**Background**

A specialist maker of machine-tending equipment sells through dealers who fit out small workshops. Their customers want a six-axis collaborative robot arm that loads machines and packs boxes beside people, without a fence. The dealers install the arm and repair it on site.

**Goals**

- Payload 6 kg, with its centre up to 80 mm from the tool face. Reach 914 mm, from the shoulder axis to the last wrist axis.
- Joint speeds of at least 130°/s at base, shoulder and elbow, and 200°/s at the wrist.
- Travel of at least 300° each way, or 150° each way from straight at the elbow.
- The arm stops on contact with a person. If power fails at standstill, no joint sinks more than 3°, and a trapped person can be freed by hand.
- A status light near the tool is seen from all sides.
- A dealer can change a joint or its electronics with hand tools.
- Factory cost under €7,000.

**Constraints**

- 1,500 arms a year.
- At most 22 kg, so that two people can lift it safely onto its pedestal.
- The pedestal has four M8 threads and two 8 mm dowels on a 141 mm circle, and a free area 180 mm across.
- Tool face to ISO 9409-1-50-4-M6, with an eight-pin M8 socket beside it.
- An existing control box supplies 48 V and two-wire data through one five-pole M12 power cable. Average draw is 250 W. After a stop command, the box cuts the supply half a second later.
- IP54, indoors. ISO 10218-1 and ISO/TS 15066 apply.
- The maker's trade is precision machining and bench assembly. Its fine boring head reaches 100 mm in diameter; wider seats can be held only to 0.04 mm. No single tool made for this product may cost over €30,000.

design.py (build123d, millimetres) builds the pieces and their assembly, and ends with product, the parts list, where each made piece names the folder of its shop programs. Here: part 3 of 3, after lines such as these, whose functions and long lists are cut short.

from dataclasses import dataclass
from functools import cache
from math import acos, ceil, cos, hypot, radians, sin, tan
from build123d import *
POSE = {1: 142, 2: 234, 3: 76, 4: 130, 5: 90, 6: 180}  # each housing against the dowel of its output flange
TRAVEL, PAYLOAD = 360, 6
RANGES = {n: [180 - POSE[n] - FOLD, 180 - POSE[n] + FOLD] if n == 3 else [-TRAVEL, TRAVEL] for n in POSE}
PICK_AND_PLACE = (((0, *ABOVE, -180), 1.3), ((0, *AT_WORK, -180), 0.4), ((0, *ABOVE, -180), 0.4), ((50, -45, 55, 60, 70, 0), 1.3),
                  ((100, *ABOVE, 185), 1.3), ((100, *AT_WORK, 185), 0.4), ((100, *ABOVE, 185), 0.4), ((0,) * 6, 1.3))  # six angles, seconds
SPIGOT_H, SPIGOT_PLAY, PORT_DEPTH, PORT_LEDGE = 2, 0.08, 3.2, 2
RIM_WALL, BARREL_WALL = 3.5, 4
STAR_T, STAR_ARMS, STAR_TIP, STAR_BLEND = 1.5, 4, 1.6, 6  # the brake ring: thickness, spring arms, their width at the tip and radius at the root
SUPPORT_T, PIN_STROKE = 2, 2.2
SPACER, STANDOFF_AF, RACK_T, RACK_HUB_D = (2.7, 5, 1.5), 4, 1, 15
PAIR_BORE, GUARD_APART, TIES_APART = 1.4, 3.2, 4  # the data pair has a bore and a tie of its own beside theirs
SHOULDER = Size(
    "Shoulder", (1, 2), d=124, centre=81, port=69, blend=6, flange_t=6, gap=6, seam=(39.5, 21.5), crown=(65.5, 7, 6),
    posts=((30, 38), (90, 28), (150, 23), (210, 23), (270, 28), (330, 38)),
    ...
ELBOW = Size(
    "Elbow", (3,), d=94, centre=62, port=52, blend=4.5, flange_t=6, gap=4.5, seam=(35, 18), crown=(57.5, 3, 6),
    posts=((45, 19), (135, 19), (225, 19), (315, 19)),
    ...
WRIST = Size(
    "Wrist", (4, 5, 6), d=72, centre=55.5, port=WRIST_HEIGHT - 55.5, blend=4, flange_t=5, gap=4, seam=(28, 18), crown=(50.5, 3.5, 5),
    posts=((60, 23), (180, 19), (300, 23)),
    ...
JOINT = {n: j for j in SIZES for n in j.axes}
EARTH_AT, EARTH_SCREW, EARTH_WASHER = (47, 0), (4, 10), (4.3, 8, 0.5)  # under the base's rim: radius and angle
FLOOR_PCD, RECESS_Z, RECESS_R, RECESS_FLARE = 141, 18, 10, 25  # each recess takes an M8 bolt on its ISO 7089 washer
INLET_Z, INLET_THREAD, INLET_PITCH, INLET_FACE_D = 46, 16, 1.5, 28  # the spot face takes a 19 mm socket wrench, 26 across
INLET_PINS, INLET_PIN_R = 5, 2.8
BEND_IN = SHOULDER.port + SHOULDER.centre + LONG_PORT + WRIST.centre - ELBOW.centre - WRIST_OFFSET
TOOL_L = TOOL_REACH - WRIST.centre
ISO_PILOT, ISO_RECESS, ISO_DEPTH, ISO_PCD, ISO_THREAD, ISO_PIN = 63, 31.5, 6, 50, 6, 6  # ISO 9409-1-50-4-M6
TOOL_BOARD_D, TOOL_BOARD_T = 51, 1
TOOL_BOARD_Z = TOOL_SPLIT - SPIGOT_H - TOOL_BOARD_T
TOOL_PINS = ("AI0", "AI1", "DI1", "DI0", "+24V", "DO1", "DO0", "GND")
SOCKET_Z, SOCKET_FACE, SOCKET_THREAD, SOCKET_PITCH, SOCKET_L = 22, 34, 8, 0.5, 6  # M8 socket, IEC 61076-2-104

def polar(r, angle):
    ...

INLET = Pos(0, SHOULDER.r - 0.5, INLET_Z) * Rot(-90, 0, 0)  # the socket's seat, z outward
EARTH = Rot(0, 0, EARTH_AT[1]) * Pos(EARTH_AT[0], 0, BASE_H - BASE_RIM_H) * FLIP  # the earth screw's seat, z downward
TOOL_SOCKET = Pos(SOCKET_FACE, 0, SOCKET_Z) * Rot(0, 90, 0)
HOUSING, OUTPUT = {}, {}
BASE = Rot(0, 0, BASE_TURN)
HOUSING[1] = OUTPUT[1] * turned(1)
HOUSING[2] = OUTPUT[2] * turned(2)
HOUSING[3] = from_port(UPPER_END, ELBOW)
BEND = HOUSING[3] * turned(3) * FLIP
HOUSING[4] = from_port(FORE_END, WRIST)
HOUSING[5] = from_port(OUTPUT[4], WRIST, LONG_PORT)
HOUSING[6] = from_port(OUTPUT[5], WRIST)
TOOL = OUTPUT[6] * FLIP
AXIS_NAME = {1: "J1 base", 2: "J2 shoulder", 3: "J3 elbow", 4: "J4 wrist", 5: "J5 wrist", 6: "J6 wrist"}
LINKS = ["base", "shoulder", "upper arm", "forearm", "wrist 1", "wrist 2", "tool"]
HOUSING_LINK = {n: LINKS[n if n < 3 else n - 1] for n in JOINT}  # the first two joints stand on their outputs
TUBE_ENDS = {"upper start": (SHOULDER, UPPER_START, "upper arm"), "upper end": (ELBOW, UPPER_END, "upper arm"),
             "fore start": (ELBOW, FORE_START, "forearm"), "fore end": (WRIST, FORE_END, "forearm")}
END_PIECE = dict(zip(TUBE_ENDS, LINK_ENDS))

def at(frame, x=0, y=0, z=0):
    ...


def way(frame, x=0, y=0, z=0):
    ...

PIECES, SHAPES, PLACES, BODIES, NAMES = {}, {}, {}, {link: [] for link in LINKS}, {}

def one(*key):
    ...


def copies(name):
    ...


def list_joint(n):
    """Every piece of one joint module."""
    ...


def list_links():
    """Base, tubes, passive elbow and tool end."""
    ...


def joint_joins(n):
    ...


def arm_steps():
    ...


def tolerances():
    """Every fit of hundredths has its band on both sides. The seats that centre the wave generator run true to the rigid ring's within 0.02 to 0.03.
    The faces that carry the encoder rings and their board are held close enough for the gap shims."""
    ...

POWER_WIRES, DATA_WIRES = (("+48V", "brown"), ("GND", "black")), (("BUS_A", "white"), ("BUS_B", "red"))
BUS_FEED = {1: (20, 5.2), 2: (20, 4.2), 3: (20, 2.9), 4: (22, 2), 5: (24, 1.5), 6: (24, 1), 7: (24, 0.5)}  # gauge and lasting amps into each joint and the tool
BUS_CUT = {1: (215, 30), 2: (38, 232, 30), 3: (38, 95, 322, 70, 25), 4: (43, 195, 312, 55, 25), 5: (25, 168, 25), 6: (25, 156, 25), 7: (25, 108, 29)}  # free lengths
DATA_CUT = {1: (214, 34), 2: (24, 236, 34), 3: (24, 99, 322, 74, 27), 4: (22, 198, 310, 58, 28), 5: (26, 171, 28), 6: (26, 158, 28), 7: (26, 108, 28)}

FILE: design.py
MOTOR_LEADS = {SHOULDER: (16, 11.5, 41), ELBOW: (20, 6.2, 37), WRIST: (22, 2.2, 38)}  # gauge, lasting amps, free length
BRAKE_LEADS, SOCKET_LEADS, EARTH_LEAD = 16, 59, 80
# The data pair is twisted from plug to plug, at a lay of 15, which a full turn of a joint changes by a seventh at most.
# Through a joint it and the two power wires lie slack, so that they wind round each other; in a tube the power wires are sleeved.
# Each section is finished and tested on the bench. Power and data end in plugs of different families, which pass shafts and racks one after the other, power first.
LOOSE, TWISTED, SLEEVED = {}, {"cover": "twisted"}, {"cover": "braid"}
BUS_LAY = {n: [SLEEVED if length > 300 else LOOSE for length in lengths] for n, lengths in BUS_CUT.items()}


def harness(name, after, lengths, stations, wires, lays=(LOOSE,)):
    """stations: from one end to the other, (name, end or hold) and the points that the wires are led through."""
    held = [k for k, station in enumerate(stations) if isinstance(station, tuple)]
    runs = [{"via": [stations[a][0], length, *stations[a + 1:b], stations[b][0]], **lay} for a, b, length, lay in zip(held, held[1:], lengths, lays)]
    return {"name": name, "after": after, "ends": dict((stations[0], stations[-1])), "holds": dict(stations[k] for k in held[1:-1]), "runs": runs, "wires": wires}


def plug(n, ref, **more):
    return {"board": one(n, "driver board"), "ref": ref, **more}


def bus_plug(n, ref):
    """A board's power inlet and its fused outlet differ in pin count (shoulder) or series (elbow, wrist), so that their leads can't be swapped.
    Micro-Fit 3.0 with two loaded circuits is rated 7 A on AWG20."""
    rating = {"amps": 7} if (JOINT[n], ref) in ((SHOULDER, "J1"), (SHOULDER, "J2"), (ELBOW, "J2")) else {}
    alike = {"keyed": "both data sockets carry the same pins, and each lead reaches only its own"} if ref in ("J6", "J7") else {}
    return plug(n, ref, after=f"@J{n} module", **rating, **alike)


def guard_hold(name, guard, frame, z, data, **more):
    """data: true for the pair, false for the power wires."""
    return name, {"by": guard, "at": at(frame, y=GUARD_APART * (data - 0.5), z=z), "along": way(frame, z=1), **more}


def through_shaft(n, data):
    """From the driver board over the rack, through the guard and down the output tube."""
    j, frame, y = JOINT[n], HOUSING[n], GUARD_APART * (data - 0.5)
    wind = 0 if n == 6 else (POSE[n] + 180) % 360 - 180  # of the power wires round the pair, in this pose
    if data:
        loop = [at(frame, 0.4 * j.shaft_data[0], 0.4 * j.shaft_data[1] + y, j.z_rack + 7.5)]
    else:
        loop = [at(frame, -14, 17, j.z_rack + 3), at(frame, -11, 7, j.z_rack + 6), at(frame, -4, 2 + y, j.z_rack + 7.5)] if j is ELBOW else [at(frame, -6, y, j.z_rack + 8)]
    return [(f"J{n} shaft", bus_plug(n, "J6" if data else "J1")), *loop,
            guard_hold(f"J{n} guard", one(n, "guard"), frame, j.z_rack + RACK_T / 2, data, after=f"@J{n} module"),
            *[at(frame * Rot(0, 0, wind * k / 3), 0, 0 if data else -j.tube[1] / 3, j.centre * (3 - k) / 2) for k in (1, 2, 3)]]

def through_port(n, data):
    """From the side port up past the motor, through the notch and over a leg of the rack to the driver board."""
    j, frame = JOINT[n], HOUSING[n]
    barrel, y = j.stator_d / 2 + BARREL_WALL, 4 - j.notch[1] / 2
    tie = polar(j.notch[0] - 1 - TIES_APART * data, j.standoff_angles[3])
    lane = frame * Pos(0, 2.2 * data - 0.6)
    return [at(lane, barrel + 3, -1, j.centre + 6), at(lane, barrel + 2.3, y / 2, j.z_shelf + 1), at(lane, barrel + 0.3, y, j.z_reader), at(lane, barrel - 0.5, y, j.z_rack - 3),
            (f"J{n} tie", {"tie": one(n, "wire rack"), "at": at(frame, *tie, j.z_rack + RACK_T + 1.5), "along": way(frame, *polar(1, 30)), "after": f"@J{n} module"}),
            *[at(frame, -3, -12, j.z_rack + 5)] * (data and j is WRIST), (f"J{n} port", bus_plug(n, "J7" if data else "J2"))]


def through_tube(start, end, data):
    return [guard_hold(name, one(name, "guard"), TUBE_ENDS[name][1], RACK_T / 2 - PORT_DEPTH, data, after=f"@{name} rack") for name in (start, end)]


def bus_sections(data):
    """The seven stretches from board to board, of the power wires or of the data pair."""
    inlet = BASE * INLET
    pins = {str(k): at(inlet, *polar(INLET_PIN_R, 360 * k / INLET_PINS), -9) for k in ((3, 4) if data else (1, 2, INLET_PINS))}
    middle = [sum(axis) / len(pins) for axis in zip(*pins.values())]
    return {
        1: [("base", {"on": one("Base socket"), "by": "lead", "at": middle, "out": way(inlet, z=-1), "pins": pins}), at(BASE, 0, 12 + 4 * data, INLET_Z + 4 * data), *through_shaft(1, data)[::-1]],
        2: [*through_port(1, data)[::-1], *through_shaft(2, data)[::-1]],
        3: [*through_port(2, data)[::-1], *through_tube("upper start", "upper end", data), *through_port(3, data)],
        4: [*through_shaft(3, data), at(BEND, 6 - 4 * data, 4 * data - 2, BEND_IN - 16), *through_tube("fore start", "fore end", data), *through_port(4, data)],
        5: [*through_shaft(4, data), *through_port(5, data)],
        6: [*through_shaft(5, data), *through_port(6, data)],
        7: [*through_shaft(6, data), guard_hold("tool guard", one("tool", "guard"), TOOL, TOOL_BOARD_Z + TOOL_BOARD_T / 2, data),
            at(TOOL, -6, 5 * data - 2, SOCKET_Z + 3 - 2 * data), ("tool", {"board": one("Tool board"), "ref": "J3" if data else "J1", "after": one("Socket cap")})]}


def harnesses():
    socket, pairs, found = TOOL * TOOL_SOCKET, bus_sections(True), []
    for n, stations in bus_sections(False).items():
        (gauge, amps), a, b = BUS_FEED[n], stations[0][0], stations[-1][0]
        wires = [[net, f"{a}.{pin}", f"{b}.{pin}", f"AWG{gauge} flex PTFE {colour}", amps] for pin, (net, colour) in enumerate(POWER_WIRES, 1)]
        wires[0][0] = "+48V" if n == 1 else "+48V_OUT>+48V" if n in JOINT else "+48V_OUT>+48V_IN"
        first = one("Earth screw") if n == 1 else f"@J{n - 1} module" if n in JOINT else "@tool end"
        bus = harness(f"Bus {n}", first, BUS_CUT[n], stations, wires, BUS_LAY[n])
        if n == 1:
            seat = BASE * EARTH
            bus["ends"]["earth"] = {"on": one("Earth screw"), "by": "ring M4", "at": at(seat, z=EARTH_WASHER[2]), "out": way(seat, x=-1), "row": way(seat, z=1)}
            bus["runs"].append([a, EARTH_LEAD, "earth"])
            wires.append(["PE", f"{a}.{INLET_PINS}", "earth.1", "AWG18 flex PTFE green-yellow"])
        pair = [[net, f"{a}.{pin + len(POWER_WIRES) * (n == 1)}", f"{b}.{pin}", f"AWG28 flex PTFE {colour}", 0.05] for pin, (net, colour) in enumerate(DATA_WIRES, 1)]
        found += [bus, harness(f"Data pair {n}", first, DATA_CUT[n], pairs[n], pair, [TWISTED] * len(DATA_CUT[n]))]
    for n, j in JOINT.items():
        frame, last, riser, (x, y) = HOUSING[n], one(n, "driver board"), j.notch[0] + j.gear / 3 + 3.5, polar(*j.pin_at)
        gauge, amps, length = MOTOR_LEADS[j]
        found.append(harness(f"Motor leads {n}", last, [length], [
            ("motor", {"on": one(n, "motor stator"), "by": "lead", "at": at(frame, j.stator_d / 2 - j.rim - 1.2, 0, j.z_shelf - 1), "out": way(frame, 0.8, 0, 0.6), "row": way(frame, y=1), "pitch": 2}),
            at(frame, riser + 1, 0, j.z_clutch), at(frame, riser + 1, 0, j.z_driver - 1), ("driver", plug(n, "J3", **({"by": "screw"} if j is WRIST else {})))],
            [[f"MOTOR_{phase}", f"motor.{pin}", f"driver.{pin}", f"AWG{gauge} flex PTFE {colour}", amps] for pin, phase, colour in zip("123", "UVW", ("red", "yellow", "blue"))]))
        toward = Vector(j.brake_plug[0] - x, j.brake_plug[1] - y).normalized() * (j.solenoid[0] / 2 - 1.2)
        found.append(harness(f"Brake leads {n}", last, [BRAKE_LEADS], [
            ("brake", {"on": one(n, "brake solenoid"), "by": "lead", "at": at(frame, x + toward.X, y + toward.Y, j.z_posts + j.solenoid[1]), "out": way(frame, z=1),
                       "row": way(frame, -toward.Y, toward.X), "pitch": 1.2}), ("driver", plug(n, "J4"))],
            [[net, f"brake.{pin}", f"driver.{pin}", f"AWG28 flex PTFE {colour}", 0.13] for pin, net, colour in ((1, "BRAKE_FEED", "red"), (2, "BRAKE", "black"))]))
    colours = ("white", "brown", "green", "yellow", "grey", "pink", "blue", "red")  # DIN 47100
    found.append(harness("Tool socket leads", one("Socket cap"), [SOCKET_LEADS], [
        ("socket", {"on": one("Tool socket"), "by": "lead", "at": at(socket, z=-SOCKET_L), "out": way(socket, z=-1),
                    "pins": {str(k + 1): at(socket, *polar(1.8, 45 * k), -SOCKET_L) for k in range(8)}}),
        at(TOOL, 14, 4, SOCKET_Z), at(TOOL, 9, 12, SOCKET_Z + 1), at(TOOL, 4, 7, SOCKET_Z + 3), at(TOOL, 4, -6, SOCKET_Z + 3),
        ("board", {"board": one("Tool board"), "ref": "J2", "fitted_in_place": True})],
        [[net, f"socket.{pin}", f"board.{pin}", f"AWG26 flex PTFE {colour}", 0.02 if net[1] == "I" else 0.6] for pin, (net, colour) in enumerate(zip(TOOL_PINS, colours), 1)]))
    return found


if __name__ == "__main__":
    list_links()
    for axis in JOINT:
        list_joint(axis)

    assembly = Compound(children=[
        *copies("Base"),  # Base
        *copies("Base cover"),  # Base cover
        *copies("Cover screw"),  # Cover screw
        *copies("Cover O ring"),  # Cover O ring
        *copies("Base socket"),  # Base socket
        *copies("Earth washer"),  # Earth washer
        *copies("Earth screw"),  # Earth screw
        *copies("Upper arm tube"),  # Upper arm tube
        *copies("Passive elbow"),  # Passive elbow
        *copies("Forearm tube"),  # Forearm tube
        *copies("Upper arm flare"),  # Upper arm flare
        *copies("Shoulder link rack"),  # Shoulder link rack
        *copies("Wide wire guard"),  # Wide wire guard
        *copies("Shoulder link support ring"),  # Shoulder link support ring
        *copies("Shoulder link band"),  # Shoulder link band
        *copies("Dowel pin"),  # Dowel pin
        *copies("Hexagon screw M4x10, thread lock"),  # Hexagon screw M4x10, thread lock
        *copies("Upper arm collar"),  # Upper arm collar
        *copies("Elbow link rack"),  # Elbow link rack
        *copies("Elbow link support ring"),  # Elbow link support ring
        *copies("Elbow link band"),  # Elbow link band
        *copies("Forearm flare"),  # Forearm flare
        *copies("Middle wire guard"),  # Middle wire guard
        *copies("Forearm collar"),  # Forearm collar
        *copies("Wrist link rack"),  # Wrist link rack
        *copies("Wrist link support ring"),  # Wrist link support ring
        *copies("Wrist link band"),  # Wrist link band
        *copies("Hexagon screw M3x10, thread lock"),  # Hexagon screw M3x10, thread lock
        *copies("Tool housing"),  # Tool housing
        *copies("Light ring"),  # Light ring
        *copies("Tool flange"),  # Tool flange
        *copies("Tool O ring"),  # Tool O ring
        *copies("Tool board"),  # Tool board
        *copies("Wire guard"),  # Wire guard
        *copies("Tool socket"),  # Tool socket
        *copies("Socket cap"),  # Socket cap
        *copies("Cap screw M3x16, thread lock"),  # Cap screw M3x16, thread lock
        *copies("Cap screw M2.5x6, thread lock"),  # Cap screw M2.5x6, thread lock
        *copies("Shoulder housing"),  # Shoulder housing
        *copies("Shoulder lid"),  # Shoulder lid
        *copies("Shoulder lid gasket"),  # Shoulder lid gasket
        *copies("Lid screw, locking patch"),  # Lid screw, locking patch
        *copies("Sealing washer"),  # Sealing washer
        *copies("Post stud, locking patch"),  # Post stud, locking patch
        *copies("Lid post M3x38"),  # Lid post M3x38
        *copies("Lid post M3x28"),  # Lid post M3x28
        *copies("Lid post M3x23"),  # Lid post M3x23
        *copies("Shoulder output flange"),  # Shoulder output flange
        *copies("Shoulder output tube"),  # Shoulder output tube
        *copies("Shoulder tube bush"),  # Shoulder tube bush
        *copies("Shoulder O ring"),  # Shoulder O ring
        *copies("Shoulder support ring"),  # Shoulder support ring
        *copies("Shoulder band"),  # Shoulder band
        *copies("Guide dowel"),  # Guide dowel
        *copies("Hexagon screw M4x16, thread lock"),  # Hexagon screw M4x16, thread lock
        *copies("Shoulder output bearing outer ring"),  # Shoulder output bearing outer ring
        *copies("Shoulder output bearing inner ring"),  # Shoulder output bearing inner ring
        *copies("Shoulder circular spline"),  # Shoulder circular spline
        *copies("Shoulder flexspline"),  # Shoulder flexspline
        *copies("Shoulder friction shim"),  # Shoulder friction shim
        *copies("Shoulder washer ring"),  # Shoulder washer ring
        *copies("Shoulder wave generator"),  # Shoulder wave generator
        *copies("Cap screw M4x18, thread lock"),  # Cap screw M4x18, thread lock
        *copies("Cap screw M4x16, thread lock"),  # Cap screw M4x16, thread lock
        *copies("Cap screw M6x12, thread lock"),  # Cap screw M6x12, thread lock
        *copies("Shoulder motor stator"),  # Shoulder motor stator
        *copies("Shoulder motor rotor"),  # Shoulder motor rotor
        *copies("Shoulder rotor shaft"),  # Shoulder rotor shaft
        *copies("Shoulder ball bearing inner ring"),  # Shoulder ball bearing inner ring
        *copies("Shoulder ball bearing outer ring"),  # Shoulder ball bearing outer ring
        *copies("Shoulder shaft seal"),  # Shoulder shaft seal
        *copies("Shoulder tube seal"),  # Shoulder tube seal
        *copies("Shoulder wave spring"),  # Shoulder wave spring
        *copies("Shoulder bearing plate"),  # Shoulder bearing plate
        *copies("Shoulder brake hub"),  # Shoulder brake hub
        *copies("Shoulder brake ring"),  # Shoulder brake ring
        *copies("Shoulder clutch lining"),  # Shoulder clutch lining
        *copies("Shoulder clutch washer"),  # Shoulder clutch washer
        *copies("Shoulder clutch spring"),  # Shoulder clutch spring
        *copies("Shoulder circlip"),  # Shoulder circlip
        *copies("Shoulder support plate"),  # Shoulder support plate
        *copies("Shoulder brake solenoid"),  # Shoulder brake solenoid
        *copies("Shoulder brake pin"),  # Shoulder brake pin
        *copies("Cap screw M2.5x8, thread lock"),  # Cap screw M2.5x8, thread lock
        *copies("Encoder ring 20x34.5"),  # Encoder ring 20x34.5
        *copies("Shoulder encoder hub"),  # Shoulder encoder hub
        *copies("Shoulder motor gap shim"),  # Shoulder motor gap shim
        *copies("Shoulder output gap shim"),  # Shoulder output gap shim
        *copies("Heat block"),  # Heat block
        *copies("Shoulder thermal pad"),  # Shoulder thermal pad
        *copies("Shoulder encoder board"),  # Shoulder encoder board
        *copies("Shoulder driver board"),  # Shoulder driver board
        *copies("Stacking header"),  # Stacking header
        *copies("Board spacer"),  # Board spacer
        *copies("Plate standoff M2.5x6, thread lock"),  # Plate standoff M2.5x6, thread lock
        *copies("Board standoff M2.5x12, thread lock"),  # Board standoff M2.5x12, thread lock
        *copies("Shoulder wire rack"),  # Shoulder wire rack
        *copies("Washer M2.5"),  # Washer M2.5
        *copies("Cap screw M2.5x4, thread lock"),  # Cap screw M2.5x4, thread lock
        *copies("Elbow housing"),  # Elbow housing
        *copies("Elbow lid"),  # Elbow lid
        *copies("Elbow lid gasket"),  # Elbow lid gasket
        *copies("Lid post M3x19"),  # Lid post M3x19
        *copies("Elbow output flange"),  # Elbow output flange
        *copies("Elbow output tube"),  # Elbow output tube
        *copies("Elbow tube bush"),  # Elbow tube bush
        *copies("Elbow O ring"),  # Elbow O ring
        *copies("Elbow support ring"),  # Elbow support ring
        *copies("Elbow band"),  # Elbow band
        *copies("Elbow output bearing outer ring"),  # Elbow output bearing outer ring
        *copies("Elbow output bearing inner ring"),  # Elbow output bearing inner ring
        *copies("Elbow circular spline"),  # Elbow circular spline
        *copies("Elbow flexspline"),  # Elbow flexspline
        *copies("Elbow friction shim"),  # Elbow friction shim
        *copies("Elbow washer ring"),  # Elbow washer ring
        *copies("Elbow wave generator"),  # Elbow wave generator
        *copies("Cap screw M3x14, thread lock"),  # Cap screw M3x14, thread lock
        *copies("Cap screw M4x14, thread lock"),  # Cap screw M4x14, thread lock
        *copies("Cap screw M5x10, thread lock"),  # Cap screw M5x10, thread lock
        *copies("Elbow motor stator"),  # Elbow motor stator
        *copies("Elbow motor rotor"),  # Elbow motor rotor
        *copies("Elbow rotor shaft"),  # Elbow rotor shaft
        *copies("Elbow ball bearing inner ring"),  # Elbow ball bearing inner ring
        *copies("Elbow ball bearing outer ring"),  # Elbow ball bearing outer ring
        *copies("Elbow shaft seal"),  # Elbow shaft seal
        *copies("Elbow tube seal"),  # Elbow tube seal
        *copies("Elbow wave spring"),  # Elbow wave spring
        *copies("Elbow bearing plate"),  # Elbow bearing plate
        *copies("Elbow brake hub"),  # Elbow brake hub
        *copies("Elbow brake ring"),  # Elbow brake ring
        *copies("Elbow clutch lining"),  # Elbow clutch lining
        *copies("Elbow clutch washer"),  # Elbow clutch washer
        *copies("Elbow clutch spring"),  # Elbow clutch spring
        *copies("Elbow circlip"),  # Elbow circlip
        *copies("Elbow support plate"),  # Elbow support plate
        *copies("Elbow brake solenoid"),  # Elbow brake solenoid
        *copies("Elbow brake pin"),  # Elbow brake pin
        *copies("Encoder ring 15x29"),  # Encoder ring 15x29
        *copies("Elbow encoder hub"),  # Elbow encoder hub
        *copies("Elbow motor gap shim"),  # Elbow motor gap shim
        *copies("Elbow output gap shim"),  # Elbow output gap shim
        *copies("Elbow thermal pad"),  # Elbow thermal pad
        *copies("Elbow encoder board"),  # Elbow encoder board
        *copies("Elbow driver board"),  # Elbow driver board
        *copies("Board standoff M2.5x4, thread lock"),  # Board standoff M2.5x4, thread lock
        *copies("Elbow wire rack"),  # Elbow wire rack
        *copies("Wrist housing"),  # Wrist housing
        *copies("Wrist lid"),  # Wrist lid
        *copies("Wrist lid gasket"),  # Wrist lid gasket
        *copies("Wrist output flange"),  # Wrist output flange
        *copies("Wrist output tube"),  # Wrist output tube
        *copies("Wrist tube bush"),  # Wrist tube bush
        *copies("Wrist O ring"),  # Wrist O ring
        *copies("Wrist support ring"),  # Wrist support ring
        *copies("Wrist band"),  # Wrist band
        *copies("Hexagon screw M3x14, thread lock"),  # Hexagon screw M3x14, thread lock
        *copies("Wrist output bearing outer ring"),  # Wrist output bearing outer ring
        *copies("Wrist output bearing inner ring"),  # Wrist output bearing inner ring
        *copies("Wrist circular spline"),  # Wrist circular spline
        *copies("Wrist flexspline"),  # Wrist flexspline
        *copies("Wrist friction shim"),  # Wrist friction shim
        *copies("Wrist washer ring"),  # Wrist washer ring
        *copies("Wrist wave generator"),  # Wrist wave generator
        *copies("Cap screw M2.5x12, thread lock"),  # Cap screw M2.5x12, thread lock
        *copies("Cap screw M3x12, thread lock"),  # Cap screw M3x12, thread lock
        *copies("Cap screw M3x8, thread lock"),  # Cap screw M3x8, thread lock
        *copies("Wrist motor stator"),  # Wrist motor stator
        *copies("Wrist motor rotor"),  # Wrist motor rotor
        *copies("Wrist rotor shaft"),  # Wrist rotor shaft
        *copies("Wrist ball bearing inner ring"),  # Wrist ball bearing inner ring
        *copies("Wrist ball bearing outer ring"),  # Wrist ball bearing outer ring
        *copies("Wrist shaft seal"),  # Wrist shaft seal
        *copies("Wrist tube seal"),  # Wrist tube seal
        *copies("Wrist wave spring"),  # Wrist wave spring
        *copies("Wrist bearing plate"),  # Wrist bearing plate
        *copies("Wrist brake hub"),  # Wrist brake hub
        *copies("Wrist brake ring"),  # Wrist brake ring
        *copies("Wrist clutch lining"),  # Wrist clutch lining
        *copies("Wrist clutch washer"),  # Wrist clutch washer
        *copies("Wrist clutch spring"),  # Wrist clutch spring
        *copies("Wrist circlip"),  # Wrist circlip
        *copies("Wrist support plate"),  # Wrist support plate
        *copies("Wrist brake solenoid"),  # Wrist brake solenoid
        *copies("Wrist brake pin"),  # Wrist brake pin
        *copies("Wrist encoder hub"),  # Wrist encoder hub
        *copies("Wrist motor gap shim"),  # Wrist motor gap shim
        *copies("Wrist output gap shim"),  # Wrist output gap shim
        *copies("Wrist encoder board"),  # Wrist encoder board
        *copies("Wrist driver board"),  # Wrist driver board
        *copies("Wrist stacking header"),  # Wrist stacking header
        *copies("Plate standoff M2.5x7, thread lock"),  # Plate standoff M2.5x7, thread lock
        *copies("Wrist wire rack"),  # Wrist wire rack
        *copies("Long wrist housing"),  # Long wrist housing
    ])

    def axle(n, **more):
        return {"type": "hinge", "at": at(HOUSING[n], z=JOINT[n].z_house + JOINT[n].roller_w / 2), "axis": way(HOUSING[n], z=1), **more}

    product = {
        "name": "Six-axis collaborative robot arm, 6 kg",
        "yearly": 1500,
        "pieces": PIECES,
        "bodies": BODIES,
        "joins": [join for n in JOINT for join in joint_joins(n)]
                 + [[one(END_PIECE[end]), one(f"{body.capitalize()} tube"), "weld"] for end, (_, _, body) in TUBE_ENDS.items()]
                 + [[one(end, "dowel"), one(END_PIECE[end]), "press"] for end in TUBE_ENDS]
                 + [[one(seam, "band"), one(seam, "support ring"), "press"] for seam in (*JOINT, *TUBE_ENDS)]
                 + [[one("Light ring"), one("Tool housing"), "glue"], [one("tool", "dowel"), one("Tool flange"), "press"]],
        # a brake pin is held up by its coil's current and down by its spring, not by friction
        "joints": [axle(n, name=AXIS_NAME[n], on=LINKS[n - 1], moves=LINKS[n], range=RANGES[n]) for n in JOINT]
                  + [axle(n, name=f"J{n} rotor", on=HOUSING_LINK[n], moves=f"rotor {n}", at=at(HOUSING[n], z=j.z_stack)) for n, j in JOINT.items()]
                  + [axle(n, name=f"J{n} slip clutch", on=f"rotor {n}", moves=f"brake ring {n}", at=at(HOUSING[n], z=j.z_star + STAR_T / 2),
                          holds_by=[NAMES[n, "clutch lining"][1], one(n, "brake ring")]) for n, j in JOINT.items()]
                  + [{"name": f"J{n} brake pin", "type": "slide", "on": HOUSING_LINK[n], "moves": f"brake pin {n}", "at": at(HOUSING[n], *polar(*j.pin_at), j.z_posts),
                      "axis": way(HOUSING[n], z=-1), "range": [0, PIN_STROKE], "holds_by": [one(n, "brake solenoid"), one(n, "brake pin")]} for n, j in JOINT.items()],
        "stops": [{"joint": f"J{n} brake pin", "at": end, "between": [one(n, "brake pin"), one(n, "brake solenoid")]} for n in JOINT for end in (0, PIN_STROKE)],
        "couples": [{"follows": f"J{n} rotor", "drive": AXIS_NAME[n], "ratio": j.ratio if n < 3 else -j.ratio, "unit": True,
                     "between": [one(n, "wave generator"), one(n, "flexspline")]} for n, j in JOINT.items()],
        "drives": [{"joint": AXIS_NAME[n], "by": [one(n, "motor stator"), one(n, "motor rotor")], "rated": j.torque[0], "peak": j.torque[1], "speed": j.torque[2], "brake": True}
                   for n, j in JOINT.items()],
        "tools": [{"on": one("Tool flange"), "at": at(TOOL, z=TOOL_L), "payload_kg": PAYLOAD}],
        "order": arm_steps(),
        "harnesses": harnesses(),
        "tolerances": tolerances(),
        "show": [{"move": dict(zip(AXIS_NAME.values(), angles)), "seconds": seconds} for angles, seconds in PICK_AND_PLACE],
        "stands": False,
        "mounted": [one("Base")],
        "spec": {"grams": 20000, "volts": 48, "watts": 250, "ip": 54, "mates": [[one("Tool flange"), f"PCD {ISO_PCD}"], [one("Base"), f"PCD {FLOOR_PCD}"]]},
    }
